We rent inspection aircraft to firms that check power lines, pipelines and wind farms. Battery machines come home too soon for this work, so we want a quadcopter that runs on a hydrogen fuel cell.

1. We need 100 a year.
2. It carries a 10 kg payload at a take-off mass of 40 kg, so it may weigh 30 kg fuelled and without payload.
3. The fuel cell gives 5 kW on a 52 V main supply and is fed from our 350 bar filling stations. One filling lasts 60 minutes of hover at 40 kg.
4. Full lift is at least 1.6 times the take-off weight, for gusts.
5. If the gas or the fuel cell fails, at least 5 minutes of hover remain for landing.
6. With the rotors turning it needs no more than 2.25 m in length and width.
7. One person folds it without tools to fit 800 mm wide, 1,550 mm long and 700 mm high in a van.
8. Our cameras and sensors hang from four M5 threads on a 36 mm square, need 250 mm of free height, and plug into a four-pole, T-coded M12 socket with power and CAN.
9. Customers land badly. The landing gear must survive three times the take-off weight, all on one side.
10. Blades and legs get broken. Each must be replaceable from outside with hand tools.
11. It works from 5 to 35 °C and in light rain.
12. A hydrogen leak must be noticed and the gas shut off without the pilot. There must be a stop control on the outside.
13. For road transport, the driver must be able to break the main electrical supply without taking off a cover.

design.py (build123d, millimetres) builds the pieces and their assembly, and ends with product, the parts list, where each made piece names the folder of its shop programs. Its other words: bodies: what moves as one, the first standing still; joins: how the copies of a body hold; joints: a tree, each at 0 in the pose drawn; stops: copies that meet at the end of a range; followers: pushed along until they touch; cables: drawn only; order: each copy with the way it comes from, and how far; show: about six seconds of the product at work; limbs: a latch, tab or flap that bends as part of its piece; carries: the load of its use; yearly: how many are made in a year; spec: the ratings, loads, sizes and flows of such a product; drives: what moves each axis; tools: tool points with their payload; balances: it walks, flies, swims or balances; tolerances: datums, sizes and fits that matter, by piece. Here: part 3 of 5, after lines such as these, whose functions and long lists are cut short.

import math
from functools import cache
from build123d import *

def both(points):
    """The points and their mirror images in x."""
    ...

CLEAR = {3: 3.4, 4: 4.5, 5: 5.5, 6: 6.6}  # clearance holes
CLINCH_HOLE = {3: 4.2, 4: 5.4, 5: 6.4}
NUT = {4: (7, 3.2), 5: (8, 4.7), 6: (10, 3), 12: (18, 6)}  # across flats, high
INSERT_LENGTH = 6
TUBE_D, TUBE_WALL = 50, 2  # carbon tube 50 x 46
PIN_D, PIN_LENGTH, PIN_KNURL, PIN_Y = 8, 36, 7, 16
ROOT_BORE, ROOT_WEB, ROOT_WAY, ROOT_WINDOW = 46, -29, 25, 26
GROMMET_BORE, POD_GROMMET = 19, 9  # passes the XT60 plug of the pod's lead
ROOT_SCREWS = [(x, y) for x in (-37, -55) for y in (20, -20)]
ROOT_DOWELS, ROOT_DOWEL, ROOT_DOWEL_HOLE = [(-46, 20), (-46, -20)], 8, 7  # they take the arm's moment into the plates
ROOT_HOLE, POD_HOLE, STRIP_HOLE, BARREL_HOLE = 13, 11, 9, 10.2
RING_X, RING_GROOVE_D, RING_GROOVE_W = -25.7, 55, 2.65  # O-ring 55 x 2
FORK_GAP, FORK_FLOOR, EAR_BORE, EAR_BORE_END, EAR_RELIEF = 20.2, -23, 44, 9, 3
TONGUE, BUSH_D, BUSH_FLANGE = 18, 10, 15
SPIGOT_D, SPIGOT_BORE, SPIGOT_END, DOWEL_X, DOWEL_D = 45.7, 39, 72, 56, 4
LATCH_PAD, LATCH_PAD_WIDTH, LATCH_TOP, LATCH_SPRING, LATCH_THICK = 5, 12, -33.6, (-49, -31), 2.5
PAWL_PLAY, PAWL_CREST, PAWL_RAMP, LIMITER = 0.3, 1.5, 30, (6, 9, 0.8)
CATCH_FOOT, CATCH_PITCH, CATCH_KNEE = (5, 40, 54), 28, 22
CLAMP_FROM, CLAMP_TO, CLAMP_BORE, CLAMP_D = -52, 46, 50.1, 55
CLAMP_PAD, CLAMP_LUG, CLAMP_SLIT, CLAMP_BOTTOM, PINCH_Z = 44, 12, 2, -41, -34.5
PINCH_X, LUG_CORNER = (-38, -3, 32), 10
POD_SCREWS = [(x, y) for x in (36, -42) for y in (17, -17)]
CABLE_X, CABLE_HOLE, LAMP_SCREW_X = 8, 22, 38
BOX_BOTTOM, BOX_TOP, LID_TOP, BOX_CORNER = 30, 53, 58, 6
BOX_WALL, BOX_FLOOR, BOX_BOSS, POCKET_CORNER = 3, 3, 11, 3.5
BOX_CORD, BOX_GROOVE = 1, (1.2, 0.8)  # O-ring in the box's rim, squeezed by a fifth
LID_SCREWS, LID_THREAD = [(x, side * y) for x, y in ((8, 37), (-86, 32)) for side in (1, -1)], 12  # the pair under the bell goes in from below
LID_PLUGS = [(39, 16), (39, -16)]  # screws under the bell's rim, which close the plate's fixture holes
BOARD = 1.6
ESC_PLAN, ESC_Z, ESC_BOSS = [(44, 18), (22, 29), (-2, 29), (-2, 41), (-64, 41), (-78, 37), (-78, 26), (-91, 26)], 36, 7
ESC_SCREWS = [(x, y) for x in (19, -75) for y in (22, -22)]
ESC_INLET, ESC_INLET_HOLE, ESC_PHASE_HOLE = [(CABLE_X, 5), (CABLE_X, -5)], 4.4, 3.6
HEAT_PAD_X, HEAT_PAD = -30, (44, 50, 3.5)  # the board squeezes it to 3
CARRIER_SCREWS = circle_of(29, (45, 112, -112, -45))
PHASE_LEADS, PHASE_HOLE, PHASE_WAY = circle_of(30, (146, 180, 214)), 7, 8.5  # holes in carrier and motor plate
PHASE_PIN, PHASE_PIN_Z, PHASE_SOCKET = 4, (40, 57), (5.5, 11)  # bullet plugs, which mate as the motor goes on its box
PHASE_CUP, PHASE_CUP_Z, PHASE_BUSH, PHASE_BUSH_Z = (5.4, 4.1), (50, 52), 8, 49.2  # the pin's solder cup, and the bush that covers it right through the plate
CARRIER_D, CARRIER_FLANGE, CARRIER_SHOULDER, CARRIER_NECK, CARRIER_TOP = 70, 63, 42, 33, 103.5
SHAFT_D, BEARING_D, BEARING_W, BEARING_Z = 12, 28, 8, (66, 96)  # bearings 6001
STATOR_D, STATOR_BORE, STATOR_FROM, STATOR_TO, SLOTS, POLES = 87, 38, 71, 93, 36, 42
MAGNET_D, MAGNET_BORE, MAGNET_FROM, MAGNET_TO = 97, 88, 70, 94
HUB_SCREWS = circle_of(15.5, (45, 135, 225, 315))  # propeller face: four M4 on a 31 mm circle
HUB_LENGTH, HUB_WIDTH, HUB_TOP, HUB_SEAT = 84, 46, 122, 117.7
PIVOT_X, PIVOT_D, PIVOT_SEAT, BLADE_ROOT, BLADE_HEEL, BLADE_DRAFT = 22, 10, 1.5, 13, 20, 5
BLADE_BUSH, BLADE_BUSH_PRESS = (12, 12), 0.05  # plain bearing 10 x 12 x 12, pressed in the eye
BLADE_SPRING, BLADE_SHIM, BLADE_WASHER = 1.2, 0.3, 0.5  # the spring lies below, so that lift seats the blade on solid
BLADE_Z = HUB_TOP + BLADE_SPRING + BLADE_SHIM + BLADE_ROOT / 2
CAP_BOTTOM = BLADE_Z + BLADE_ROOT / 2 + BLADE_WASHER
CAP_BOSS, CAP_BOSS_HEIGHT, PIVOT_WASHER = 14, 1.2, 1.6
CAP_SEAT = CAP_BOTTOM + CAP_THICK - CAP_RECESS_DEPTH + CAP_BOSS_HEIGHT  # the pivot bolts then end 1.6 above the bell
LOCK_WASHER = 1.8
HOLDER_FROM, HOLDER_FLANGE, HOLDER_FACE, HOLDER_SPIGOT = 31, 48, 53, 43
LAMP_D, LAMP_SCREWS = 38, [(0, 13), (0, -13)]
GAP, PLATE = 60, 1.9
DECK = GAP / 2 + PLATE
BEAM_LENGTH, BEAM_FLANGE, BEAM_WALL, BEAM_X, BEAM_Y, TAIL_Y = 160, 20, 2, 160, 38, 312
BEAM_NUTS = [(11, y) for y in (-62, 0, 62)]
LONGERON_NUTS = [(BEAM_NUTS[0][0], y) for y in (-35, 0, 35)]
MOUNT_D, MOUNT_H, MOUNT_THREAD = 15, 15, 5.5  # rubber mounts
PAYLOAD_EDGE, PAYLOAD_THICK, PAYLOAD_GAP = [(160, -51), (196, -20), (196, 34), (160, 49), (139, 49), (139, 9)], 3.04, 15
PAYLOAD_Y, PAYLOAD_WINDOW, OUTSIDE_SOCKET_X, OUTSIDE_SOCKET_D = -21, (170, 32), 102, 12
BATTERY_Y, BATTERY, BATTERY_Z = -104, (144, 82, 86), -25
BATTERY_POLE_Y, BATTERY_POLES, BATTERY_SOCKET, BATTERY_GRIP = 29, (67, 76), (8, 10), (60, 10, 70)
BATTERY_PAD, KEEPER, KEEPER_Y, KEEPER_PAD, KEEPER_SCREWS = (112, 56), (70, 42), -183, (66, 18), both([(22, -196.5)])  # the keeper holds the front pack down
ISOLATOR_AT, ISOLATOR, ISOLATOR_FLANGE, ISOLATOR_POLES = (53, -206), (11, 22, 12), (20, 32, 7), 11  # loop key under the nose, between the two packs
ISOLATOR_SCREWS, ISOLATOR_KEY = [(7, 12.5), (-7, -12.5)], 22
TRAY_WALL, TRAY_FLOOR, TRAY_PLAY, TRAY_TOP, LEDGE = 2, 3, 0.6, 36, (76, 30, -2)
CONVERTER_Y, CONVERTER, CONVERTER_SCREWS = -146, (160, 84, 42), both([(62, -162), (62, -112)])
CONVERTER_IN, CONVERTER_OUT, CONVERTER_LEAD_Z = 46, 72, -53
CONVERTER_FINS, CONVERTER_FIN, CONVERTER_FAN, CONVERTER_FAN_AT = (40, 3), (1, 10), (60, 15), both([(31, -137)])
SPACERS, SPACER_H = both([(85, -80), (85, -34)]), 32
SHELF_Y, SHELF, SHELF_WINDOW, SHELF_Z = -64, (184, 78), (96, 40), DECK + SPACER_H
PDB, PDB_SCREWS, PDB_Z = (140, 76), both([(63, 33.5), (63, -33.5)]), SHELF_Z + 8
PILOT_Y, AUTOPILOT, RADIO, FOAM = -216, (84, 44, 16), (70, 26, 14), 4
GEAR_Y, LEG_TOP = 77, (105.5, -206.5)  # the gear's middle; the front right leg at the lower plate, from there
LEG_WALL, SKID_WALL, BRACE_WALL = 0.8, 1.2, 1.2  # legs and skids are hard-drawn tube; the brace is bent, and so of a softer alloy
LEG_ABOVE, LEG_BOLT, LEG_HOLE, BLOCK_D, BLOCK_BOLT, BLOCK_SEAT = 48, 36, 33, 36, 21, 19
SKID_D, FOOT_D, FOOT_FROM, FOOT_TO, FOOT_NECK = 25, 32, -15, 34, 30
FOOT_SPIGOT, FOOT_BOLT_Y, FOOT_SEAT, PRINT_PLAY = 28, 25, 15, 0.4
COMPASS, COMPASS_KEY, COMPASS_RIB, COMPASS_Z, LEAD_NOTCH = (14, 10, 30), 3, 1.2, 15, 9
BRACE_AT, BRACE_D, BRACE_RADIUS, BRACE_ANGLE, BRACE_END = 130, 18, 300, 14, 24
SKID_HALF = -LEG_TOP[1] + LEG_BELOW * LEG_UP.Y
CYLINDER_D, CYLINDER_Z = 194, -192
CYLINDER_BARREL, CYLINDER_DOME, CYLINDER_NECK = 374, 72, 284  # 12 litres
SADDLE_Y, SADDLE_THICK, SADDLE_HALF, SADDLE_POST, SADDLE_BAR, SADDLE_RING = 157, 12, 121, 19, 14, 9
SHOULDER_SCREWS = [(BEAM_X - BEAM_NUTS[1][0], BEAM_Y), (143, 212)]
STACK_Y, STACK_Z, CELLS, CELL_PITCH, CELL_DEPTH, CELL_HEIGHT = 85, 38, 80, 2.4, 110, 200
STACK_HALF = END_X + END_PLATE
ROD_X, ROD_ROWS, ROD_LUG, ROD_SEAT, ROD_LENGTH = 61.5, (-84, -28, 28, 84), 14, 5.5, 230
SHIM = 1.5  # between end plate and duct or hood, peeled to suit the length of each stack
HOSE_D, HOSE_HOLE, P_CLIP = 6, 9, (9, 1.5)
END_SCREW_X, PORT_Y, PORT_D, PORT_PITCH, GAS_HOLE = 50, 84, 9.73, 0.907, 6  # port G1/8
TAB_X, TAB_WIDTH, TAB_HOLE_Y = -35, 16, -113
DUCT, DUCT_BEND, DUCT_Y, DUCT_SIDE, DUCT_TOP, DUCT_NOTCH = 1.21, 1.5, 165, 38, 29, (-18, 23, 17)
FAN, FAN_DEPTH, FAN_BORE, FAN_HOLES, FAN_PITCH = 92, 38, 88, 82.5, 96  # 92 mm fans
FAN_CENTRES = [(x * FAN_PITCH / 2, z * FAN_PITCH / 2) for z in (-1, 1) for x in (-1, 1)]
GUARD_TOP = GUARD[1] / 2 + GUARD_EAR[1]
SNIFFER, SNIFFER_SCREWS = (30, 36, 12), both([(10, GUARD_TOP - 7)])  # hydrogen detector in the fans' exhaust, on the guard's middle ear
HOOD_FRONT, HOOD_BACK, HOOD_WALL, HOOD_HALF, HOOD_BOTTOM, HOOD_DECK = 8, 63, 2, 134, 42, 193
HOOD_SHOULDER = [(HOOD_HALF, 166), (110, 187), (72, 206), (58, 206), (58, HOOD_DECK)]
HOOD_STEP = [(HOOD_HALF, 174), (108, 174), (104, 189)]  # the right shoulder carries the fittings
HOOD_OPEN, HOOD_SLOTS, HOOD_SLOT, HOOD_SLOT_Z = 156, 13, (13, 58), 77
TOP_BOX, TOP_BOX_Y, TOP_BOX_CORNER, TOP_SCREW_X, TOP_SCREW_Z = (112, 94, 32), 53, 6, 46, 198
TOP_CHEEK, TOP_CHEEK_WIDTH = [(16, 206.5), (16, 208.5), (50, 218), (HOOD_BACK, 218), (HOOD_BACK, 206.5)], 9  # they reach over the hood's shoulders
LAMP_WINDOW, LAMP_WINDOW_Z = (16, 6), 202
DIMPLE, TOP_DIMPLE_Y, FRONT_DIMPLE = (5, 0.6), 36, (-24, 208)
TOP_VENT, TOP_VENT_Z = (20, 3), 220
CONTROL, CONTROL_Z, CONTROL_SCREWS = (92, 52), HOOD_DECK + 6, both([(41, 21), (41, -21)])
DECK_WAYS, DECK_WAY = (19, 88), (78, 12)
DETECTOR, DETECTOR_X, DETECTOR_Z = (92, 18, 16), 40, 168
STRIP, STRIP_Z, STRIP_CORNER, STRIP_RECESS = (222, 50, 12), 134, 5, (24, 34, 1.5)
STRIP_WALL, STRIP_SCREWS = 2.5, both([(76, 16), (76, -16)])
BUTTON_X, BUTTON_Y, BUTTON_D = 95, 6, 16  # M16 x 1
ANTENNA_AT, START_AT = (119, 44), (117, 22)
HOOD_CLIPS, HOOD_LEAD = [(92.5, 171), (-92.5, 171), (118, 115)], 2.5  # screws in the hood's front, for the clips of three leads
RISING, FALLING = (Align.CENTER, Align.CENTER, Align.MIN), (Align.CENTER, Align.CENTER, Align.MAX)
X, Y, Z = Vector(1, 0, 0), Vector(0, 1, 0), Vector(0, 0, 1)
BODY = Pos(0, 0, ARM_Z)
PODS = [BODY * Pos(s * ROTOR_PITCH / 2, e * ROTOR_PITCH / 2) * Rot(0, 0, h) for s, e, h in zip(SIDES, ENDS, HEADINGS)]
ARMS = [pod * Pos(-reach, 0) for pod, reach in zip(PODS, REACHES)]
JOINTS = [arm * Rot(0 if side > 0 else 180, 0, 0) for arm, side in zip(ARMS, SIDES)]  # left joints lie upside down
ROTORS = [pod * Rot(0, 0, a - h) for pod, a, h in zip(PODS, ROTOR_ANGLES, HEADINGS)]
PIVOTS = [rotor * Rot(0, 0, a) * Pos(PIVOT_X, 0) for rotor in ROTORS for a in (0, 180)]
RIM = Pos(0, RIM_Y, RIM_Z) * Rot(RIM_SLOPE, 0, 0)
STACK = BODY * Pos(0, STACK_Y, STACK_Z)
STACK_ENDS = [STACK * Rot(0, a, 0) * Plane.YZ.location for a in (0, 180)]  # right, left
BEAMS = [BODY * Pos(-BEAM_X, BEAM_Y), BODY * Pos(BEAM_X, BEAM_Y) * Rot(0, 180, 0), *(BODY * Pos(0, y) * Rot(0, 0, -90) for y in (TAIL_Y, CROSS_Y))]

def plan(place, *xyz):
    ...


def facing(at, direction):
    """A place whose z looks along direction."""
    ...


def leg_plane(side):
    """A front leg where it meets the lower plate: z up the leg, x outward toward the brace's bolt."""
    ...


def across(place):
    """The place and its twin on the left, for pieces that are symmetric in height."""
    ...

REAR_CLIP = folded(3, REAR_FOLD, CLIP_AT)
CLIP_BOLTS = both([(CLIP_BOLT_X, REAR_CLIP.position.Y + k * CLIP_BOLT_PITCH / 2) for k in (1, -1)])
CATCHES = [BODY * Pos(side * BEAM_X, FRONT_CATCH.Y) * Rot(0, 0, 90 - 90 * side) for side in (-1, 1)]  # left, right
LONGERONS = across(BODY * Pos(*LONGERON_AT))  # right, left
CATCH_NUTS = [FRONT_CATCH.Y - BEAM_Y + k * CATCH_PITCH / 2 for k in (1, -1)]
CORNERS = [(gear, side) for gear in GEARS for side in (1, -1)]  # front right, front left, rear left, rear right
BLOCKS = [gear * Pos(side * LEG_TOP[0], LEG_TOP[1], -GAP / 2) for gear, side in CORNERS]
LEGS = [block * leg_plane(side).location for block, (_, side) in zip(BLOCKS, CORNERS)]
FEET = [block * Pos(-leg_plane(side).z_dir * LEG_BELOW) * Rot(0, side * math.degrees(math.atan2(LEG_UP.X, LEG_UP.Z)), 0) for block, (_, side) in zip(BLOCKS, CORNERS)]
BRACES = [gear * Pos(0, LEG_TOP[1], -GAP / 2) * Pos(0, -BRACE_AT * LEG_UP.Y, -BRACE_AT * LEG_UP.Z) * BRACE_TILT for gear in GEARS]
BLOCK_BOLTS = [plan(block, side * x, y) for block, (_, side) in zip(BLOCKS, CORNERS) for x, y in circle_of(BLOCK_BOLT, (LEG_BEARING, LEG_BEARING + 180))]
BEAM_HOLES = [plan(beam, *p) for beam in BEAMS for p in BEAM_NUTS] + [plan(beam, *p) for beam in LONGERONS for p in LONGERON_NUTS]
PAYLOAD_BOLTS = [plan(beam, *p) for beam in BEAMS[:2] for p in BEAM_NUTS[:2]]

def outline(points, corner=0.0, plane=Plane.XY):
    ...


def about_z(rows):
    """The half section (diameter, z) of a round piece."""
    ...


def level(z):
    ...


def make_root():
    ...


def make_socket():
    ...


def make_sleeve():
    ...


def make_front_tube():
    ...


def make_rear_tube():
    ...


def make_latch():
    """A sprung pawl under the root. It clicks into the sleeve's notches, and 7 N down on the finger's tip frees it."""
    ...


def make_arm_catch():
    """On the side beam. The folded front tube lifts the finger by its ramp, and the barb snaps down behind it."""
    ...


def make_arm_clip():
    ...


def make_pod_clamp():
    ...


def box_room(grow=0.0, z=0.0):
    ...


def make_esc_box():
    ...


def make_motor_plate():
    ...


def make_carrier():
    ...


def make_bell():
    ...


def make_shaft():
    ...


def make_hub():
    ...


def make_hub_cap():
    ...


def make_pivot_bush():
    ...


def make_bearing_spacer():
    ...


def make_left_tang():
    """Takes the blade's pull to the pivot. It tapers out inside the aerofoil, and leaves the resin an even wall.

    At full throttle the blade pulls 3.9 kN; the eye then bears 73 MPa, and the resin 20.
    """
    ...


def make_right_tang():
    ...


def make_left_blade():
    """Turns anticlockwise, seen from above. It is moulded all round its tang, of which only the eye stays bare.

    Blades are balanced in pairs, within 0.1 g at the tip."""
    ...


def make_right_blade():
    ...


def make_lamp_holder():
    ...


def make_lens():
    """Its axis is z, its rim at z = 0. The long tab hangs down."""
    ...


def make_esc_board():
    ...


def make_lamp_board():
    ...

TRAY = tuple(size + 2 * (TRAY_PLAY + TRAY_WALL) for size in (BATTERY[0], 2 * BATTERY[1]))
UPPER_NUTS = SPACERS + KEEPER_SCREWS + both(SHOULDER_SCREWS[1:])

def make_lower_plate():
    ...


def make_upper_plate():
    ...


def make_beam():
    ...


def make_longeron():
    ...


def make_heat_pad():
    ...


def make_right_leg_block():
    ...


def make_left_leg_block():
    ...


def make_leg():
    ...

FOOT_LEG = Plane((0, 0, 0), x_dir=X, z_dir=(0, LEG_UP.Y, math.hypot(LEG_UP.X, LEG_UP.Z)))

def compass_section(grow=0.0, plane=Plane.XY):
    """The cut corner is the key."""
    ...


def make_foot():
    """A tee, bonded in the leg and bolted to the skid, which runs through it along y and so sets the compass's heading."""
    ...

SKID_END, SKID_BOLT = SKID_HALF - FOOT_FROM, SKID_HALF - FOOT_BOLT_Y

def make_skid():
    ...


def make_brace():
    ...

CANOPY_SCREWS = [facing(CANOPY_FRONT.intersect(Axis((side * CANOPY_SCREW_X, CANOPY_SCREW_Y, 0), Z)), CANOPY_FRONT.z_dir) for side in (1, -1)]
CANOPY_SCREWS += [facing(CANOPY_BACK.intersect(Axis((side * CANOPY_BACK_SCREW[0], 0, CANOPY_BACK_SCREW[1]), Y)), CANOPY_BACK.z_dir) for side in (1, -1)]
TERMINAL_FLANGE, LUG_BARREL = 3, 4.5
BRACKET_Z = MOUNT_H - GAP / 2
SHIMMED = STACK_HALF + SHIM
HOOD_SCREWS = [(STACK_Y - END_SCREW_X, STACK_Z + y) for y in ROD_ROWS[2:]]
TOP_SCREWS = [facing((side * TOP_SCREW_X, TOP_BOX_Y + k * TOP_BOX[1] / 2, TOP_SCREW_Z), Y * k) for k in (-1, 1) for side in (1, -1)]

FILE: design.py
def hood_section(inset, y):
    right = [(HOOD_HALF, HOOD_BOTTOM - 10), *HOOD_STEP, *HOOD_SHOULDER[2:]]
    left = [(-x, z) for x, z in reversed([(HOOD_HALF, HOOD_BOTTOM - 10), *HOOD_SHOULDER])]
    with BuildSketch(Plane.XZ.offset(-y)) as s:
        Polygon(*right, *left, align=None)
        for (x, z), radius in ((left[-2], 36), (left[-3], 60), (left[-4], 12), (right[1], 7), (right[3], 4), (right[4], 12)):
            fillet(s.vertices().sort_by_distance((x, z, 0))[0], radius)
        if inset:
            offset(amount=-inset)
    return s.sketch


@cache
def make_hood():
    with BuildPart() as p:
        extrude(hood_section(0, HOOD_FRONT), HOOD_BACK - HOOD_FRONT, dir=Y)
        extrude(hood_section(HOOD_WALL, HOOD_FRONT + HOOD_WALL), HOOD_BACK - HOOD_FRONT - 2 * HOOD_WALL, dir=Y, mode=Mode.SUBTRACT)
        with Locations((0, HOOD_BACK, HOOD_OPEN)):
            Box(2 * (HOOD_HALF - HOOD_WALL) - 1, 3 * HOOD_WALL, HOOD_OPEN, align=FALLING, mode=Mode.SUBTRACT)
        split(bisect_by=level(HOOD_BOTTOM))
        with BuildSketch(level(HOOD_DECK)):
            with Locations((0, TOP_BOX_Y)):
                RectangleRounded(*TOP_BOX[:2], TOP_BOX_CORNER)
        extrude(amount=-HOOD_WALL)
        for side in (1, -1):  # ribs under the deck
            extrude(outline([(HOOD_BACK - 1, HOOD_DECK - 1), (HOOD_BACK + 30, HOOD_DECK - 1), (HOOD_BACK - 1, HOOD_DECK - 24)], plane=Plane.YZ.offset(side * TOP_SCREW_X)), HOOD_WALL / 2, both=True)
        with Locations(*(screw * Pos(0, 0, -HOOD_WALL) for screw in TOP_SCREWS)):
            Box(10, 10, INSERT_LENGTH + 3, align=FALLING)
            Cylinder(2, INSERT_LENGTH + 1.5, align=FALLING, mode=Mode.SUBTRACT)
        with Locations(*((x, TOP_BOX_Y + y, CONTROL_Z) for x, y in CONTROL_SCREWS)):
            Cylinder(3.8, CONTROL_Z - HOOD_DECK, align=FALLING)
            Cylinder(2, INSERT_LENGTH + 3, align=FALLING, mode=Mode.SUBTRACT)
        with BuildSketch(level(HOOD_DECK)):
            with Locations(*((0, y) for y in DECK_WAYS)):
                SlotOverall(*DECK_WAY)
        extrude(amount=-HOOD_WALL, mode=Mode.SUBTRACT)
        with Locations(*(facing((side * SHIMMED, y, z), X * side) for side in (1, -1) for y, z in HOOD_SCREWS)):
            Cylinder(6.5, HOOD_HALF - SHIMMED - 1, align=RISING)
            Hole(CLEAR[4] / 2, 4)
            with Locations((0, 0, 3)):
                Cylinder(4.5, HOOD_HALF, align=RISING, mode=Mode.SUBTRACT)
        with BuildSketch(Plane.XZ.offset(-HOOD_FRONT)):
            with Locations((0, HOOD_SLOT_Z)), GridLocations(HOOD_SLOT[0] + 3, 0, HOOD_SLOTS, 1):  # air intake
                RectangleRounded(*HOOD_SLOT, 4)
            with Locations(*((x, STRIP_Z + z) for x, z in STRIP_SCREWS), *both([(DETECTOR_X, DETECTOR_Z)])):
                Circle(CLEAR[3] / 2)
            with Locations(*both([(BUTTON_X, STRIP_Z + BUTTON_Y)])):
                Circle(BUTTON_D / 2 + 1)
            with Locations(*HOOD_CLIPS):
                Circle(CLEAR[4] / 2)
        extrude(amount=-HOOD_WALL, mode=Mode.SUBTRACT)
        with Locations(level(HOOD_STEP[0][1])):
            with Locations(ANTENNA_AT, START_AT):
                Hole(6.4 / 2, 2 * HOOD_WALL)
    return p.part

@cache
def make_top_box():
    with BuildPart() as p:
        with BuildSketch(level(HOOD_DECK)):
            with Locations((0, TOP_BOX_Y)):
                RectangleRounded(*TOP_BOX[:2], TOP_BOX_CORNER)
        extrude(amount=TOP_BOX[2])
        fillet(p.edges().group_by(Axis.Z)[-1], 2.5)
        offset(amount=-HOOD_WALL, openings=p.faces().sort_by(Axis.Z)[0])
        for side in (1, -1):
            extrude(outline(TOP_CHEEK, 0.8, Plane.YZ.offset(side * TOP_BOX[0] / 2)), TOP_CHEEK_WIDTH, dir=X * side)
        with Locations(*TOP_SCREWS):
            Hole(CLEAR[3] / 2, 2 * HOOD_WALL)
        with Locations((0, TOP_BOX_Y - TOP_BOX[1] / 2, LAMP_WINDOW_Z)):
            Box(LAMP_WINDOW[0] + PRINT_PLAY, 3 * HOOD_WALL, LAMP_WINDOW[1] + PRINT_PLAY, mode=Mode.SUBTRACT)
        with Locations(Pos(0, TOP_DIMPLE_Y, HOOD_DECK + TOP_BOX[2]), facing((FRONT_DIMPLE[0], TOP_BOX_Y - TOP_BOX[1] / 2, FRONT_DIMPLE[1]), -Y)):
            Hole(DIMPLE[0] / 2, DIMPLE[1])
        with BuildSketch(Plane.XZ.offset(-TOP_BOX_Y - TOP_BOX[1] / 2)):  # at the back, so that no hydrogen gathers round the board
            with Locations((0, TOP_VENT_Z)), GridLocations(TOP_VENT[0] + 6, 0, 3, 1):
                SlotOverall(*TOP_VENT)
        extrude(amount=2 * HOOD_WALL, mode=Mode.SUBTRACT)
    return p.part


BUTTON_SEAT = STRIP[2] - STRIP_RECESS[2]


@cache
def make_switch_strip():
    """z = 0 lies on the hood."""
    rib = STRIP_SCREWS[0][0]
    end = STRIP[0] / 2 - STRIP_WALL - rib - 4
    with BuildPart() as p:
        with BuildSketch():
            RectangleRounded(*STRIP[:2], STRIP_CORNER)
        extrude(amount=STRIP[2])
        chamfer(p.edges().group_by(Axis.Z)[-1], 1)
        with BuildSketch():
            RectangleRounded(2 * rib - 8, STRIP[1] - 2 * STRIP_WALL, 5)
        extrude(amount=STRIP[2] - 2, mode=Mode.SUBTRACT)
        with BuildSketch():
            with GridLocations(2 * rib + 8 + end, 0, 2, 1):
                RectangleRounded(end, STRIP[1] - 2 * STRIP_WALL, 5)
        extrude(amount=STRIP[2] / 2, mode=Mode.SUBTRACT)
        with BuildSketch(level(STRIP[2])):
            with GridLocations(2 * BUTTON_X, 0, 2, 1):
                RectangleRounded(*STRIP_RECESS[:2], 5)
        extrude(amount=-STRIP_RECESS[2], mode=Mode.SUBTRACT)
        with Locations(*both([(BUTTON_X, BUTTON_Y)])):
            Hole(BUTTON_D / 2)
        with Locations(*(facing((x, y, 0), -Z) for x, y in STRIP_SCREWS)):
            Hole(1.5, STRIP_HOLE)
    return p.part


# ================================================================ standard parts
KEY = {3: 2, 4: 2.5, 5: 3, 6: 4}


def screw(head, d, length, key, top):
    """head: its half section from the shank outward and up to the axis."""
    with BuildPart() as p:
        revolve(about_z([(0, -length), (0.78 * d, -length), (d, 0.12 * d - length), *head]), Axis.Z)
        with BuildSketch(level(top)):
            RegularPolygon(key / 2, 6, major_radius=False)
        extrude(amount=-0.35 * d, mode=Mode.SUBTRACT)
    return p.part


@cache
def button_screw(d, length):
    head, high = {3: 5.7, 4: 7.6, 5: 9.5, 6: 10.5}[d], 0.55 * d
    return screw([(d, 0), (head, 0), (head, 0.15 * high), (0.88 * head, 0.5 * high), (0.68 * head, 0.82 * high), (0.45 * head, high), (0, high)], d, length, KEY[d], high)


@cache
def cap_screw(d, length):
    head = {4: 7, 5: 8.5}[d]
    return screw([(d, 0), (head, 0), (head, 0.9 * d), (0.9 * head, d), (0, d)], d, length, d - 1, d)


@cache
def sunk_screw(d, length):
    return screw([(d, -0.62 * d), (2.24 * d, 0), (0, 0)], d, length, KEY[d], 0)


@cache
def tapping_screw(d, length):
    head, high = 1.9 * d, 0.83 * d
    with BuildPart() as p:
        revolve(about_z([(0, -length), (0.2 * d, -length), (d, 0.8 * d - length), (d, 0), (head, 0), (head, 0.58 * high), (0.66 * head, high), (0, high)]), Axis.Z)
        with Locations(level(high)), PolarLocations(0, 2, angular_range=180):
            Box(0.9 * d, 0.2 * d, 0.9 * high, mode=Mode.SUBTRACT)
    return p.part


@cache
def nut(d, locking=False):
    flats, high = NUT[d]
    with BuildPart() as p:
        with BuildSketch():
            RegularPolygon(flats / 2, 6, major_radius=False)
        extrude(amount=high)
        if locking:
            Cylinder(0.46 * flats, high + 1.8, align=RISING)
        Hole(d / 2)
    return p.part


@cache
def round_part(*rows):
    with BuildPart() as p:
        revolve(about_z(rows), Axis.Z)
    return p.part


def ring(bore, d, high, z=0):
    return round_part((bore, z), (d, z), (d, z + high), (bore, z + high))


def clinch_nut(d):
    head = {4: 7.9, 5: 8.7}[d]
    return round_part((d, -0.9), (CLINCH_HOLE[d], -0.9), (CLINCH_HOLE[d], 0), (head, 0), (head, 2), (d, 2))


def insert(d):
    return ring(d, d + 1, INSERT_LENGTH, -INSERT_LENGTH)


def dowel(d, length):
    return round_part((0, 0), (0.8 * d, 0), (d, 0.1 * d), (d, length - 0.1 * d), (0.8 * d, length), (0, length))


def make_tie_rod():
    return round_part((0, 0), (4, 0), (4, 0.5 - ROD_LENGTH), (3.1, -ROD_LENGTH), (0, -ROD_LENGTH))


@cache
def o_ring(bore, cord):
    with BuildPart() as p:
        Torus((bore + cord) / 2, cord / 2)
    return p.part


def make_fold_bush():
    return round_part((PIN_D + 0.04, -7), (BUSH_D + 0.05, -7), (BUSH_D + 0.05, 0), (BUSH_FLANGE, 0), (BUSH_FLANGE, 1), (PIN_D + 0.04, 1))


def make_rubber_mount():
    return round_part((0, MOUNT_THREAD), (4, MOUNT_THREAD), (4, 0), (MOUNT_D, 0), (MOUNT_D, 2), (MOUNT_D - 3, MOUNT_H / 2), (MOUNT_D, MOUNT_H - 2), (MOUNT_D, MOUNT_H), (4, MOUNT_H), (4, MOUNT_H - MOUNT_THREAD), (0, MOUNT_H - MOUNT_THREAD))


def make_cable_grommet():
    """A grommet in the root's web, which starts at z = 0."""
    web = FORK_FLOOR - ROOT_WEB
    return round_part((GROMMET_BORE, -3), (ROOT_WAY + 6, -3), (ROOT_WAY + 6, 0), (ROOT_WAY + 0.08, 0), (ROOT_WAY + 0.08, web - 1), (ROOT_WAY - 1, web), (GROMMET_BORE, web))


def make_pod_grommet():
    """Lines the way through clamp and tube. Its top is z = 0."""
    return round_part((GROMMET_BORE, -POD_GROMMET), (CABLE_HOLE - 1, -POD_GROMMET), (CABLE_HOLE + 0.08, 1 - POD_GROMMET), (CABLE_HOLE + 0.08, 0), (GROMMET_BORE, 0))


@cache
def make_box_seal():
    """As it lies in its groove."""
    path = box_room(BOX_WALL / 2, BOX_TOP - BOX_GROOVE[1] + BOX_CORD / 2).wire()
    with BuildPart() as p:
        with BuildSketch(Plane(path @ 0, z_dir=path % 0)) as cord:
            Circle(BOX_CORD / 2)
        sweep(cord.sketch, path)
    return p.part


def make_lead_bush():
    """Goes over the pin from below, until its shoulder meets the carrier."""
    (cup, _), seat, top = PHASE_CUP, PHASE_CUP_Z[0], CARRIER_FLANGE + 1
    return round_part((PHASE_PIN + 0.2, PHASE_BUSH_Z), (PHASE_BUSH - 1, PHASE_BUSH_Z), (PHASE_BUSH, PHASE_BUSH_Z + 0.5), (PHASE_BUSH, LID_TOP), (PHASE_HOLE + 0.08, LID_TOP), (PHASE_HOLE + 0.08, CARRIER_FLANGE),
                      (PHASE_HOLE - 0.6, top), (cup + 0.4, top), (cup - 0.08, CARRIER_FLANGE), (cup - 0.08, seat), (PHASE_PIN + 0.2, seat))


def make_phase_pin():
    """Soldered on its lead before the stator goes on."""
    (tip, top), (cup, bore), (seat, floor) = PHASE_PIN_Z, PHASE_CUP, PHASE_CUP_Z
    return round_part((0, tip), (PHASE_PIN - 2, tip), (PHASE_PIN, tip + 1.5), (PHASE_PIN, seat), (cup - 0.6, seat), (cup, seat + 0.5), (cup, top), (bore, top), (bore, floor), (0, floor))


def make_phase_socket():
    """Stands on z = 0, its tail in the board."""
    (d, high), tail = PHASE_SOCKET, ESC_PHASE_HOLE - 0.1
    return round_part((0, -BOARD), (tail, -BOARD), (tail, 0), (d, 0), (d, high), (PHASE_PIN + 1, high), (PHASE_PIN, high - 0.8), (PHASE_PIN, 1), (0, 1))


def make_limiter():
    d, flange, thick = LIMITER
    return round_part((4.3, -LATCH_PAD), (d + 0.05, -LATCH_PAD), (d + 0.05, 0), (flange, 0), (flange, thick), (4.3, thick))


def grommet(panel, bore=HOSE_D, hole=HOSE_HOLE):
    """For a panel from z = 0 up."""
    return round_part((bore, -1.5), (hole + 3, -1.5), (hole + 3, 0), (hole + 0.08, 0), (hole + 0.08, panel), (hole + 3, panel), (hole + 3, panel + 1.5), (bore, panel + 1.5))


@cache
def p_clip(bore):
    """Its screw is at the origin, and its eye lies along y."""
    size, thick = P_CLIP
    with BuildPart() as p:
        with BuildSketch():
            SlotCenterPoint((size / 4, 0), (0, 0), size)
            Circle(CLEAR[4] / 2, mode=Mode.SUBTRACT)
        extrude(amount=thick)
        with Locations(facing((size, 0, bore / 2 + thick), Y)):
            Cylinder(bore / 2 + thick, size)
            Hole(bore / 2)
    return p.part


def make_fold_pin():
    shank, crest, step = PIN_D - 0.02, PIN_D + 0.08, PIN_LENGTH - PIN_KNURL
    return round_part((0, 0), (PIN_D - 1.6, 0), (shank, 0.8), (shank, step), (crest, step + 0.3), (crest, PIN_LENGTH - 0.5), (PIN_D - 1, PIN_LENGTH), (0, PIN_LENGTH))


def make_skid_cap():
    bore = SKID_D - 2 * SKID_WALL
    return round_part((0, 0), (bore - 5, 0), (bore - 5, -12), (bore - 1, -12), (bore + 0.09, -11), (bore + 0.09, 0), (SKID_D + 1, 0), (SKID_D + 1, 1.5), (SKID_D - 5, 3.5), (0, 4))


@cache
def make_barrel_nut():
    with BuildPart() as p:
        Cylinder(5, SADDLE_THICK, rotation=(90, 0, 0))
        Hole(2.5)
    return p.part


@cache
def make_spacer():
    with BuildPart() as p:
        with BuildSketch():
            RegularPolygon(3.5, 6, major_radius=False)
        extrude(amount=SPACER_H)
        Cylinder(2, 6, align=FALLING)
        with Locations(level(SPACER_H)):
            Hole(2, 9)
    return p.part


# ================================================================ bought units
@cache
def make_stator():
    with BuildPart() as p:
        with Locations(level((STATOR_FROM + STATOR_TO) / 2)):
            Cylinder(31, STATOR_TO - STATOR_FROM)
            with PolarLocations(STATOR_D / 2 - 6.8, SLOTS):  # teeth
                Box(13.2, 4.6, STATOR_TO - STATOR_FROM)
            with PolarLocations(36.2, SLOTS):  # coils
                Box(9, 5.2, STATOR_TO - STATOR_FROM + 9)
        Hole(STATOR_BORE / 2)
    return p.part


@cache
def make_magnet_ring():
    with BuildPart() as p:
        with BuildSketch(level(MAGNET_FROM)):
            Circle(MAGNET_D / 2)
            Circle(MAGNET_D / 2 - 2, mode=Mode.SUBTRACT)
            with PolarLocations(MAGNET_BORE / 2, POLES):
                Rectangle(3, 5.4, align=(Align.MIN, Align.CENTER))
        extrude(amount=MAGNET_TO - MAGNET_FROM)
    return p.part


@cache
def block(size, corner):
    with BuildPart() as p:
        with BuildSketch():
            RectangleRounded(*size[:2], corner)
        extrude(amount=size[2])
    return p.part


@cache
def make_cell_pack():
    """Bipolar plates and membranes, with their hydrogen manifolds."""
    length = CELLS * CELL_PITCH
    with BuildPart() as p:
        Box(length, CELL_DEPTH, CELL_HEIGHT)
        with GridLocations(4 * CELL_PITCH, 0, CELLS // 4, 1):
            Box(2 * CELL_PITCH, CELL_DEPTH, 2 * PORT_Y - 16, mode=Mode.SUBTRACT)
        with Locations(*(facing((k * length / 2, 0, k * PORT_Y), X * k) for k in (1, -1))):
            Cylinder(GAS_HOLE / 2, length - 5, align=FALLING, mode=Mode.SUBTRACT)
        Cylinder(1.5, 2 * PORT_Y, mode=Mode.SUBTRACT)
    return p.part


@cache
def make_fan_frame():
    with BuildPart() as p:
        with BuildSketch():
            RectangleRounded(FAN, FAN, 5)
            Circle(FAN_BORE / 2, mode=Mode.SUBTRACT)
            with GridLocations(FAN_HOLES, FAN_HOLES, 2, 2):
                Circle(CLEAR[4] / 2, mode=Mode.SUBTRACT)
        extrude(amount=FAN_DEPTH)
        with Locations(level(FAN_DEPTH)):
            Cylinder(19, 6, align=FALLING)
            Cylinder(15, FAN_DEPTH - 8, align=FALLING)
            with PolarLocations(0, 2, 45, 180):
                Box(FAN_BORE + 2, 3, 4, align=FALLING)
    return p.part


@cache
def make_fan_impeller():
    with BuildPart() as p:
        with PolarLocations(30, 7), Locations(Pos(0, 0, 16) * Rot(42, 0, 0)):
            Box(27, 30, 1.4)
        Cylinder(FAN_BORE / 2 - 1, FAN_DEPTH, align=RISING, mode=Mode.INTERSECT)
        with Locations(level(3)):
            Cylinder(20, FAN_DEPTH - 10, align=RISING)
        with Locations(level(7.9)):
            Cylinder(15.05, FAN_DEPTH, align=RISING, mode=Mode.SUBTRACT)
    return p.part


VALVE_LENGTH, VALVE_PORT = 22, 18


@cache
def make_valve():
    """Screws in along -z. The hose enters from +x."""
    with BuildPart() as p:
        Cylinder(10.5, VALVE_LENGTH, align=RISING)
        Cylinder(PORT_D / 2, 8, align=FALLING)
        with Locations(facing((0, 0, VALVE_LENGTH / 2), X)):
            Cylinder(5.5, VALVE_PORT, align=RISING)
            Cylinder(2, VALVE_PORT, align=RISING, mode=Mode.SUBTRACT)
        with Locations(level(VALVE_LENGTH / 2 + 2)):
            Cylinder(2.2, VALVE_LENGTH, align=FALLING, mode=Mode.SUBTRACT)
    return p.part


@cache
def make_cylinder():
    """Its neck looks along +z."""
    with BuildPart() as p:
        for wall, mode in ((0, Mode.ADD), (6, Mode.SUBTRACT)):
            with BuildSketch(Plane.XZ):
                Rectangle(CYLINDER_D - 2 * wall, CYLINDER_BARREL)
                with GridLocations(0, CYLINDER_BARREL, 1, 2):
                    Ellipse(CYLINDER_D / 2 - wall, CYLINDER_DOME - wall)
                if not wall:
                    Rectangle(34, CYLINDER_NECK, align=(Align.CENTER, Align.MIN))
                split(bisect_by=Plane.YZ)
            revolve(axis=Axis.Z, mode=mode)
        with Locations(level(CYLINDER_NECK)):
            Hole(9, 40)  # neck M18 x 1.5
    return p.part


REGULATOR_PORT, REGULATOR_COIL = (38, 30), 46  # along the axis, and out from it


@cache
def make_regulator():
    with BuildPart() as p:
        revolve(about_z([(0, -18), (18, -18), (18, 0), (42, 0), (42, 48), (34, 50), (34, 62), (20, 72), (10, 72), (10, 80), (0, 80)]), Axis.Z)
        with Locations(facing((0, 0, 18), X)):  # hand valve
            Cylinder(7, 34, align=RISING)
            with Locations((0, 0, 34)):
                Cylinder(14, 12, align=RISING)
        with Locations(facing((0, 0, 18), -X)):  # pressure sensor
            Cylinder(9, 62, align=RISING)
        with Locations(facing((0, 0, REGULATOR_PORT[0]), -X)):  # shut-off coil
            Cylinder(9, REGULATOR_COIL, align=RISING)
        with Locations(facing((0, 0, 18), Y)):  # fill port
            Cylinder(4, 38, align=RISING)
        with Locations(facing((0, 0, REGULATOR_PORT[0]), -Y)):  # outlet
            Cylinder(6, REGULATOR_PORT[1], align=RISING)
            Cylinder(2, REGULATOR_PORT[1], align=RISING, mode=Mode.SUBTRACT)
        with Locations(level(REGULATOR_PORT[0] + 2)):
            Cylinder(2.2, 60, align=FALLING, mode=Mode.SUBTRACT)
    return p.part


@cache
def make_battery():
    """The lower socket is its link to the isolator, the upper one goes to the power board."""
    with BuildPart() as p:
        with BuildSketch():
            RectangleRounded(*BATTERY[:2], 8)
        extrude(amount=BATTERY[2])
        chamfer(p.edges().group_by(Axis.Z)[-1], 4)
        with Locations(*(facing((BATTERY[0] / 2, BATTERY_POLE_Y, z), X) for z in BATTERY_POLES)):
            Hole(BATTERY_SOCKET[0] / 2, BATTERY_SOCKET[1])
        with BuildSketch(Plane.XZ.offset(-BATTERY[1] / 2)):  # finger grip
            with Locations((0, BATTERY_GRIP[2])):
                SlotOverall(BATTERY_GRIP[0], 2 * BATTERY_GRIP[1])
        extrude(amount=BATTERY_GRIP[1], mode=Mode.SUBTRACT)
    return p.part


ISOLATOR_SHROUD, KEY_LATCH_WIDTH, KEY_BARB, KEY_BARB_Z = 6, 8, 0.5, (1.2, 3.6)


@cache
def make_isolator_socket():
    """Stands on z = 0. Its shroud reaches down through the plate."""
    with BuildPart() as p:
        add(block(ISOLATOR_FLANGE, 3))
        with BuildSketch(level(-ISOLATOR_SHROUD)):
            RectangleRounded(*ISOLATOR[:2], 5)
        extrude(amount=ISOLATOR_SHROUD + ISOLATOR[2])
        with Locations(level(-ISOLATOR_SHROUD)), GridLocations(0, ISOLATOR_POLES, 1, 2):
            Cylinder(BATTERY_SOCKET[0] / 2, BATTERY_SOCKET[1] + 1, align=RISING, mode=Mode.SUBTRACT)
        with Locations(*ISOLATOR_SCREWS):
            Hole(1.5)
        with Locations(level(sum(KEY_BARB_Z) / 2 - ISOLATOR_SHROUD)), GridLocations(ISOLATOR[0], 0, 2, 1):  # notches for the key's barbs
            Box(2 * KEY_BARB + 0.2, KEY_LATCH_WIDTH + 1, KEY_BARB_Z[1] - KEY_BARB_Z[0] + 0.1, mode=Mode.SUBTRACT)
    return p.part


@cache
def make_isolator_key():
    """Hangs from the shroud's mouth, which is z = 0. A squeeze on the tails of its two latches frees it."""
    side, tail, (low, high) = ISOLATOR[0] / 2, ISOLATOR_SHROUD - ISOLATOR_KEY, KEY_BARB_Z
    latch = [(0, -8), (1, -8), (1, tail), (2.2, tail), (2.2, high), (0.3, high), (-KEY_BARB, low + 0.8), (-KEY_BARB, low), (1, low), (1, -7), (0, -7)]
    with BuildPart() as p:
        with BuildSketch():
            RectangleRounded(*ISOLATOR[:2], 5)
        extrude(amount=tail)
        for k in (1, -1):
            extrude(outline([(k * (side + x), z) for x, z in latch], plane=Plane.XZ), KEY_LATCH_WIDTH / 2, both=True)
        with GridLocations(0, ISOLATOR_POLES, 1, 2):
            Cylinder(BATTERY_SOCKET[0] / 2, BATTERY_SOCKET[1], align=RISING)
        with Locations(facing((0, 0, tail + 5), Y)):  # for a lanyard
            Hole(2)
    return p.part


FAN_HUB, FAN_MOTOR = 26, 18


@cache
def make_converter():
    """Hangs from z = 0. The fans draw from below, through their guards, and the air leaves the fins fore and aft."""
    (slots, pitch), (fin, depth), (fan, high), under = CONVERTER_FINS, CONVERTER_FIN, CONVERTER_FAN, -CONVERTER[2]
    fans = [(x, y - CONVERTER_Y) for x, y in CONVERTER_FAN_AT]
    with BuildPart() as p:
        with BuildSketch():
            RectangleRounded(*CONVERTER[:2], 4)
        extrude(amount=under)
        with Locations(level(under)), GridLocations(pitch, 0, slots, 1):
            Box(pitch - fin, CONVERTER[1], depth, align=RISING, mode=Mode.SUBTRACT)
        with BuildSketch(level(under)):
            with Locations(*fans):
                RectangleRounded(fan, fan, 4)
                Circle(fan / 2 - 1.5, mode=Mode.SUBTRACT)
        extrude(amount=-high)
        with BuildSketch(level(under - high)):
            with Locations(*fans):
                Circle(21.5)
                Circle(20, mode=Mode.SUBTRACT)
                Circle(FAN_HUB / 2)
                with PolarLocations(0, 2, 45, 180):
                    Rectangle(fan, 2)
        extrude(amount=2)
        with Locations(level(under - high)), Locations(*fans):
            Cylinder(FAN_MOTOR / 2, high - 4, align=RISING)
        with Locations(*(facing((x, CONVERTER[1] / 2, CONVERTER_LEAD_Z + DECK), Y) for x, in both([(CONVERTER_IN,), (CONVERTER_OUT,)]))):
            Cylinder(6.5, 6, align=RISING)
        with Locations(*((x, y - CONVERTER_Y) for x, y in CONVERTER_SCREWS)):
            Hole(2, 9)
    return p.part


@cache
def make_converter_impeller():
    """z = 0 is the fan's underside."""
    fan, high = CONVERTER_FAN
    with BuildPart() as p:
        with PolarLocations(20, 7), Locations(Pos(0, 0, 8) * Rot(35, 0, 0)):
            Box(16, 16, 1)
        Cylinder(fan / 2 - 2.2, high, align=RISING, mode=Mode.INTERSECT)
        with Locations(level(2.5)):
            Cylinder(FAN_HUB / 2, high - 4, align=RISING)
        Cylinder(FAN_MOTOR / 2 + 0.05, high - 3.9, align=RISING, mode=Mode.SUBTRACT)
    return p.part


@cache
def make_compass():
    with BuildPart() as p:
        with BuildSketch():
            add(compass_section())
            with GridLocations(COMPASS[0] / 3, 0, 2, 1):
                Rectangle(COMPASS_RIB, COMPASS[1] + PRINT_PLAY + 0.08)
            Rectangle(COMPASS[0] + PRINT_PLAY + 0.08, COMPASS_RIB)
        extrude(amount=COMPASS[2])
    return p.part


LUG_LENGTH, LUG_PALM = 24, 1.5


@cache
def make_cable_lug():
    with BuildPart() as p:
        with BuildSketch():
            SlotCenterPoint((4, 0), (0, 0), 11)
        extrude(amount=LUG_PALM)
        with Locations(facing((10, 0, LUG_BARREL), X)):
            Cylinder(LUG_BARREL, LUG_LENGTH - 10, align=RISING)
        Hole(5.3 / 2)
    return p.part


@cache
def make_detector():
    with BuildPart() as p:
        add(block((DETECTOR[0], DETECTOR[2], DETECTOR[1]), 3))
        with Locations(*(facing((x, 0, 0), -Z) for x in (DETECTOR_X, -DETECTOR_X))):
            Hole(1.5, 8)
    return p.part


@cache
def make_sniffer():
    """Hangs behind the guard, which is z = 0, from its upper edge."""
    with BuildPart() as p:
        with BuildSketch():
            with Locations((0, GUARD_TOP)):
                RectangleRounded(*SNIFFER[:2], 3, align=(Align.CENTER, Align.MAX))
        extrude(amount=-SNIFFER[2])
        with Locations(*SNIFFER_SCREWS):
            Hole(1.5, 8)
    return p.part


@cache
def make_indicator():
    with BuildPart() as p:
        Box(LAMP_WINDOW[0] + 2, LAMP_WINDOW[1] + 2, 1, align=RISING)
        Box(*LAMP_WINDOW, 8, align=FALLING)
    return p.part


def make_stop_button():
    return round_part((0, -18), (BUTTON_D - 2, -18), (BUTTON_D - 2, -10), (BUTTON_D, -10), (BUTTON_D, 0), (19, 0), (19, 3), (16, 4), (16, 8), (12, 10), (0, 10.5))


def make_service_socket():
    """Its plug is 10 across, and passes the canopy."""
    return round_part((0, -18), (BUTTON_D - 2, -18), (BUTTON_D - 2, -10), (BUTTON_D, -10), (BUTTON_D, 0), (20, 0), (20, 3), (15, 3), (15, 7), (11, 7), (11, 1), (8, 1), (8, 7), (5, 7), (5, 2), (0, 2))


OUTSIDE_SOCKET_BACK = 14


def make_outside_socket():
    d = OUTSIDE_SOCKET_D
    return round_part((0, -OUTSIDE_SOCKET_BACK), (d - 2, -OUTSIDE_SOCKET_BACK), (d - 2, -11), (d, -11), (d, 0), (d + 5, 0), (d + 5, 3), (d + 2, 3), (d + 2, 10), (d, 10), (d, 2), (0, 2))


def make_antenna():
    return round_part((0, -8), (6, -8), (6, 0), (13, 0), (13, 6), (10, 8), (10, 34), (7, 38), (0, 38))


def make_start_button():
    return round_part((0, -14), (5, -14), (5, -8), (6, -8), (6, 0), (11, 0), (11, 2), (9, 4), (6, 4), (6, 8), (0, 8.5))


# ================================================================ where the small parts stand
def upright(place, points, z):
    return [place * Pos(x, y, z) for x, y in points]


def hanging(place, points, z):
    return [place * Pos(x, y, z) * Rot(180, 0, 0) for x, y in points]


def each(places, locals_):
    return [place * local for place in places for local in locals_]


HERE = Location()
MIDDLE = [(0, 0)]
SIDEWAYS = [X, -X]
HOLDER = Plane.YZ.offset(HOLDER_FACE).location
BRACE_ENDS = [block * Pos(-leg_plane(side).z_dir * BRACE_AT) for block, (_, side) in zip(BLOCKS, CORNERS)]
SKIDS = [foot * Pos(0, SKID_HALF) for foot in FEET[:2]]
CYLINDER = BODY * Pos(0, GEAR_Y, CYLINDER_Z) * Rot(-90, 0, 0)
PAYLOAD_Z = -DECK - PAYLOAD_GAP - PAYLOAD_THICK
PAYLOAD, SHELF_AT = BODY * Pos(0, 0, PAYLOAD_Z), BODY * Pos(0, SHELF_Y, SHELF_Z)
PDB_AT, CONTROL_AT = BODY * Pos(0, SHELF_Y, PDB_Z), BODY * Pos(0, TOP_BOX_Y, CONTROL_Z)
AVIONICS = [BODY * Pos(0, PILOT_Y, -GAP / 2), BODY * Pos(0, BATTERY_Y - (TRAY[1] + LEDGE[1]) / 2, LEDGE[2])]
CELLS_HALF = CELLS * CELL_PITCH / 2
DUCT_AT = BODY * Pos(0, DUCT_Y, STACK_Z) * Rot(90, 0, 0)
FANS = hanging(DUCT_AT, FAN_CENTRES, 0)
BRACKETS = [STACK * Rot(0, 0, a) * Pos(STACK_HALF, 0, BRACKET_Z - STACK_Z) for a in (0, 180)]
VALVES = [end * Pos(0, PORT_Y, STACK_HALF) * Rot(0, 0, a) for end, a in zip(STACK_ENDS, (-90, 0))]  # the inlet's port looks down, away from the rotors
LUGS = [STACK * Plane((k * CELLS_HALF, TAB_X, TAB_HOLE_Y), x_dir=-Y, z_dir=-k * X).location for k in (1, -1)]
HOOD_FACE = BODY * Pos(0, HOOD_FRONT) * Rot(90, 0, 0)
STRIP_AT = HOOD_FACE * Pos(0, STRIP_Z)
HOOD_SEATS = [BODY * facing((k * (SHIMMED + 3), y, z), X * k) for k in (1, -1) for y, z in HOOD_SCREWS]
DUCT_SCREWS = [(END_SCREW_X, y) for y in ROD_ROWS[::3]]
SHIMS = [seat * Pos(0, 0, -3 - SHIM) for seat in HOOD_SEATS] + each(STACK_ENDS, upright(HERE, DUCT_SCREWS, STACK_HALF))
GUARD_AT = DUCT_AT * Pos(0, 0, -FAN_DEPTH - DUCT)
CANOPY_SEATS = [BODY * RIM * screw for screw in CANOPY_SCREWS]
GNSS, THRUST_WASHER, SEAL_WASHER = (44, 44, 10), 1.2, 0.5
GNSS_AT = BODY * Pos(0, TOP_BOX_Y, HOOD_DECK + TOP_BOX[2] - HOOD_WALL - GNSS[2])
SHOULDER_HOLES = both(SHOULDER_SCREWS)
LEG_BOLTS = [leg * Rot(0, 0, 90 - 90 * side) for leg, (_, side) in zip(LEGS, CORNERS)]  # -y, the head's side, looks out of the frame
SKID_BOLTS = [foot * Pos(0, FOOT_BOLT_Y) * facing((0, 0, 0), X * side) for foot, (_, side) in zip(FEET, CORNERS)]  # z looks outward
COMPASS_AT = FEET[2] * FOOT_LEG.offset(COMPASS_Z).location
PACKS = [BODY * Pos(0, BATTERY_Y, BATTERY_Z) * Rot(0, 0, a) * Pos(0, -BATTERY[1] / 2) for a in (0, 180)]  # front, rear
KEEPER_AT, ISOLATOR_SEAT = BODY * Pos(0, KEEPER_Y, SHELF_Z), BODY * Pos(*ISOLATOR_AT, -GAP / 2)
CONVERTER_FANS = upright(BODY, CONVERTER_FAN_AT, -DECK - CONVERTER[2] - CONVERTER_FAN[1])
HOOD_CLIP_SEATS = [at * Rot(0, 0, a) for at, a in zip(hanging(HOOD_FACE, HOOD_CLIPS, -HOOD_WALL), (135, 90, 0))]
REGULATOR_LEAD = 3.5
CLIP_SCREWS = [plan(LONGERONS[0], *LONGERON_NUTS[0]), plan(BEAMS[2], *BEAM_NUTS[2]), plan(BEAMS[2], *BEAM_NUTS[1])]
P_CLIPS = [at * Rot(0, 0, a) for at, a in zip(hanging(BODY, CLIP_SCREWS, -DECK), (180, 0, 180))]  # two on the hose, one on the regulator's lead


def beam_holes_but(taken):
    return [p for p in BEAM_HOLES if min(math.dist(p, q) for q in taken) > 1]


TOP_BEAM_HOLES, LOW_BEAM_HOLES = beam_holes_but(SHOULDER_HOLES), beam_holes_but(PAYLOAD_BOLTS + CLIP_SCREWS)
FLANGE_NUTS = [at for beams, nuts in ((BEAMS, BEAM_NUTS), (LONGERONS, LONGERON_NUTS)) for at in each(beams, upright(HERE, nuts, BEAM_WALL - GAP / 2) + hanging(HERE, nuts, GAP / 2 - BEAM_WALL))]

if __name__ == "__main__":
    assembly = Compound(children=[
        # centre frame
        BODY * Pos(0, 0, -DECK) * make_lower_plate(),  # Lower plate-1
        BODY * Pos(0, 0, GAP / 2) * make_upper_plate(),  # Upper plate-1
        *[at * clinch_nut(4) for at in hanging(BODY, UPPER_NUTS, GAP / 2)],  # Plate nut
        *[at * make_beam() for at in BEAMS],  # Beam
        *[at * make_longeron() for at in LONGERONS],  # Longeron
        *[at * clinch_nut(4) for at in FLANGE_NUTS],  # Flange nut
        *[at * button_screw(4, 8) for at in hanging(BODY, LOW_BEAM_HOLES, -DECK)],  # Lower beam screw
        *[at * button_screw(4, 8) for at in upright(BODY, TOP_BEAM_HOLES, DECK)],  # Upper beam screw
        *[at * make_root() for at in JOINTS],  # Root

        *[at * dowel(DOWEL_D, ROOT_DOWEL) for at in each(ARMS, hanging(HERE, ROOT_DOWELS, DECK) + upright(HERE, ROOT_DOWELS, -DECK))],  # Root dowel
        *[at * Plane.YZ.offset(ROOT_WEB).location * make_cable_grommet() for at in JOINTS],  # Cable grommet
        *[at * button_screw(4, 10) for at in each(ARMS, hanging(HERE, ROOT_SCREWS[:2], -DECK))],  # Lower root screw
        *[at * button_screw(4, 10) for at in each(ARMS, upright(HERE, ROOT_SCREWS, DECK))],  # Upper root screw
        *[at * make_latch() for at in ARMS],  # Latch
        *[at * make_limiter() for at in each(ARMS, hanging(HERE, ROOT_SCREWS[2:], -DECK - LATCH_PAD))],  # Latch limiter
        *[at * button_screw(4, 16) for at in each(ARMS, hanging(HERE, ROOT_SCREWS[2:], -DECK - LATCH_PAD - LIMITER[2]))],  # Latch screw
        *[at * Pos(RING_X, 0) * Rot(0, 90, 0) * o_ring(RING_GROOVE_D, 2) for at in JOINTS],  # Lock ring
        *[at * Pos(0, PIN_Y, -PIN_LENGTH / 2) * make_fold_pin() for at in JOINTS],  # Fold pin
        *[at * make_arm_clip() for at in across(REAR_CLIP)],  # Arm clip
        *[at * clinch_nut(4) for at in each(BEAMS[:2], [facing((BEAM_WALL, y, 0), X) for y in CATCH_NUTS])],  # Web nut
        *[at * make_arm_catch() for at in CATCHES],  # Arm catch
        *[at * button_screw(4, 10) for at in each(CATCHES, [facing((CATCH_FOOT[0], k * CATCH_PITCH / 2, 0), X) for k in (1, -1)])],  # Catch screw
        *[at * cap_screw(4, 70) for at in upright(BODY, BLOCK_BOLTS + CLIP_BOLTS, DECK)],  # Frame bolt
        *[at * nut(4, True) for at in hanging(BODY, BLOCK_BOLTS + CLIP_BOLTS, -DECK)],  # Frame nut
        # arms
        *[at * make_socket() for at in JOINTS],  # Socket
        *[at * make_fold_bush() for at in each(JOINTS, upright(HERE, [(0, PIN_Y)], TONGUE / 2) + hanging(HERE, [(0, PIN_Y)], -TONGUE / 2))],  # Fold bush
        *[at * dowel(DOWEL_D, 6) for at in each(ARMS, hanging(HERE, [(DOWEL_X, 0)], TUBE_D / 2) + upright(HERE, [(DOWEL_X, 0)], -TUBE_D / 2))],  # Socket dowel
        *[at * make_sleeve() for at in JOINTS],  # Sleeve
        *[at * make_front_tube() for at in ARMS[:2]],  # Front tube
        *[at * make_rear_tube() for at in ARMS[2:]],  # Rear tube
        # pods
        *[at * make_pod_clamp() for at in PODS],  # Pod clamp
        *[at * Pos(CABLE_X, 0, BOX_BOTTOM) * make_pod_grommet() for at in PODS],  # Pod grommet
        *[at * cap_screw(4, 12) for at in each(PODS, [facing((x, CLAMP_LUG / 2, PINCH_Z), Y) for x in PINCH_X])],  # Pinch screw
        *[at * make_lamp_holder() for at in PODS],  # Lamp holder
        *[at * tapping_screw(2.9, 13) for at in each(PODS, [facing((LAMP_SCREW_X, k * CLAMP_D / 2, 0), Y * k) for k in (1, -1)])],  # Holder screw
        *[at * HOLDER * make_lamp_board() for at in PODS],  # Lamp board
        *[at * tapping_screw(2.2, 6.5) for at in each(PODS, upright(HOLDER, LAMP_SCREWS, BOARD))],  # Lamp screw
        *[at * Plane.YZ.offset(HOLDER_FLANGE).location * make_lens() for at in PODS],  # Lens
        *[at * make_esc_box() for at in PODS],  # Controller box
        *[at * make_box_seal() for at in PODS],  # Box seal
        *[at * sunk_screw(4, 10) for at in each(PODS, upright(HERE, POD_SCREWS, BOX_BOTTOM + BOX_FLOOR))],  # Box screw
        *[at * Pos(HEAT_PAD_X, 0, BOX_BOTTOM + BOX_FLOOR) * make_heat_pad() for at in PODS],  # Heat pad
        *[at * Pos(0, 0, ESC_Z) * make_esc_board() for at in PODS],  # Speed controller
        *[at * make_phase_socket() for at in each(PODS, upright(HERE, PHASE_LEADS, ESC_Z + BOARD))],  # Phase socket
        *[at * button_screw(3, 6) for at in each(PODS, upright(HERE, ESC_SCREWS, ESC_Z + BOARD))],  # Controller screw
        *[at * make_motor_plate() for at in PODS],  # Motor plate
        *[at * button_screw(4, 6) for at in each(PODS, upright(HERE, LID_PLUGS, LID_TOP))],  # Plug screw
        *[at * ring(4.4, 7.6, LOCK_WASHER) for at in each(PODS, hanging(HERE, LID_SCREWS[:2], BOX_BOTTOM) + upright(HERE, LID_SCREWS[2:], LID_TOP))],  # Lock washer
        *[at * button_screw(4, 30) for at in each(PODS, hanging(HERE, LID_SCREWS[:2], BOX_BOTTOM - LOCK_WASHER))],  # Motor plate screw
        *[at * button_screw(4, 16) for at in each(PODS, upright(HERE, LID_SCREWS[2:], LID_TOP + LOCK_WASHER))],  # Lid screw
        *[at * make_carrier() for at in PODS],  # Stator carrier
        *[at * sunk_screw(4, 10) for at in each(PODS, hanging(HERE, CARRIER_SCREWS, BOX_TOP))],  # Carrier screw
        *[at * make_lead_bush() for at in each(PODS, upright(HERE, PHASE_LEADS, 0))],  # Lead bush
        *[at * make_phase_pin() for at in each(PODS, upright(HERE, PHASE_LEADS, 0))],  # Phase pin
        *[at * make_stator() for at in PODS],  # Stator
        *[at * Pos(0, 0, z) * ring(17.7, BEARING_D, BEARING_W) for at in PODS for z in BEARING_Z],  # Outer ring
        # rotors
        *[at * Pos(0, 0, z) * ring(SHAFT_D, 17.1, BEARING_W) for at in ROTORS for z in BEARING_Z],  # Inner ring
        *[at * Pos(0, 0, BEARING_Z[0] + BEARING_W) * make_bearing_spacer() for at in ROTORS],  # Bearing spacer
        *[at * make_bell() for at in ROTORS],  # Bell
        *[at * make_magnet_ring() for at in ROTORS],  # Magnet ring
        *[at * make_shaft() for at in ROTORS],  # Shaft
        *[at * Pos(0, 0, BEARING_Z[1] + BEARING_W) * ring(12.2, 17, 0.5) for at in ROTORS],  # Wave washer
        *[at * ring(5.3, 15, THRUST_WASHER) for at in each(ROTORS, hanging(HERE, MIDDLE, BEARING_Z[0]))],  # Thrust washer
        *[at * button_screw(5, 12) for at in each(ROTORS, hanging(HERE, MIDDLE, BEARING_Z[0] - THRUST_WASHER))],  # Shaft screw
        *[at * make_hub() for at in ROTORS],  # Hub
        *[at * cap_screw(4, 12) for at in each(ROTORS, upright(HERE, HUB_SCREWS, HUB_SEAT))],  # Hub screw
        *[at * Pos(0, 0, HUB_TOP - PIVOT_SEAT) * make_pivot_bush() for at in PIVOTS],  # Pivot bush
        *[at * Pos(0, 0, HUB_TOP) * ring(10.5, 20, BLADE_SPRING) for at in PIVOTS],  # Blade wave washer
        *[at * Pos(0, 0, HUB_TOP + BLADE_SPRING) * ring(10.2, 24, BLADE_SHIM) for at in PIVOTS],  # Lower blade washer
        *[at * Pos(0, 0, CAP_BOTTOM - BLADE_WASHER) * ring(10.2, 24, BLADE_WASHER) for at in PIVOTS],  # Upper blade washer
        *[at * Pos(0, 0, BLADE_Z) * make_left_blade() for at in PIVOTS[:2] + PIVOTS[6:]],  # Anticlockwise blade
        *[at * Pos(0, 0, BLADE_Z) * make_right_blade() for at in PIVOTS[2:6]],  # Clockwise blade
        *[at * Pos(0, 0, BLADE_Z) * make_left_tang() for at in PIVOTS[:2] + PIVOTS[6:]],  # Anticlockwise tang
        *[at * Pos(0, 0, BLADE_Z) * make_right_tang() for at in PIVOTS[2:6]],  # Clockwise tang
        *[at * Pos(0, 0, BLADE_Z - BLADE_BUSH[1] / 2) * ring(PIVOT_D + 0.02, BLADE_BUSH[0] + BLADE_BUSH_PRESS, BLADE_BUSH[1]) for at in PIVOTS],  # Blade bush
        *[at * make_hub_cap() for at in ROTORS],  # Hub cap
        *[at * Pos(0, 0, CAP_SEAT) * ring(6.4, 12, PIVOT_WASHER) for at in PIVOTS],  # Pivot washer
        *[at * Pos(0, 0, CAP_SEAT + PIVOT_WASHER) * button_screw(6, 30) for at in PIVOTS],  # Pivot bolt
        # landing gear
        *[at * make_right_leg_block() for at in BLOCKS[::2]],  # Right leg block
        *[at * make_left_leg_block() for at in BLOCKS[1::2]],  # Left leg block
        *[at * make_leg() for at in LEGS],  # Leg
        *[at * facing((0, -BLOCK_SEAT, LEG_BOLT), -Y) * button_screw(4, 45) for at in LEG_BOLTS],  # Leg bolt
        *[at * facing((0, BLOCK_SEAT, LEG_BOLT), Y) * nut(4, True) for at in LEG_BOLTS],  # Leg nut
        *[at * make_foot() for at in FEET],  # Foot
        COMPASS_AT * make_compass(),  # Compass-1
        *[at * make_skid() for at in SKIDS],  # Skid
        *[at * button_screw(4, 35) for at in each(SKID_BOLTS, upright(HERE, MIDDLE, FOOT_SEAT))],  # Skid bolt
        *[at * nut(4, True) for at in each(SKID_BOLTS, hanging(HERE, MIDDLE, -FOOT_SEAT))],  # Skid nut
        *[at * make_skid_cap() for at in each(SKIDS, [facing((0, k * SKID_END, 0), Y * k) for k in (-1, 1)])],  # Skid cap
        *[at * make_brace() for at in BRACES],  # Brace
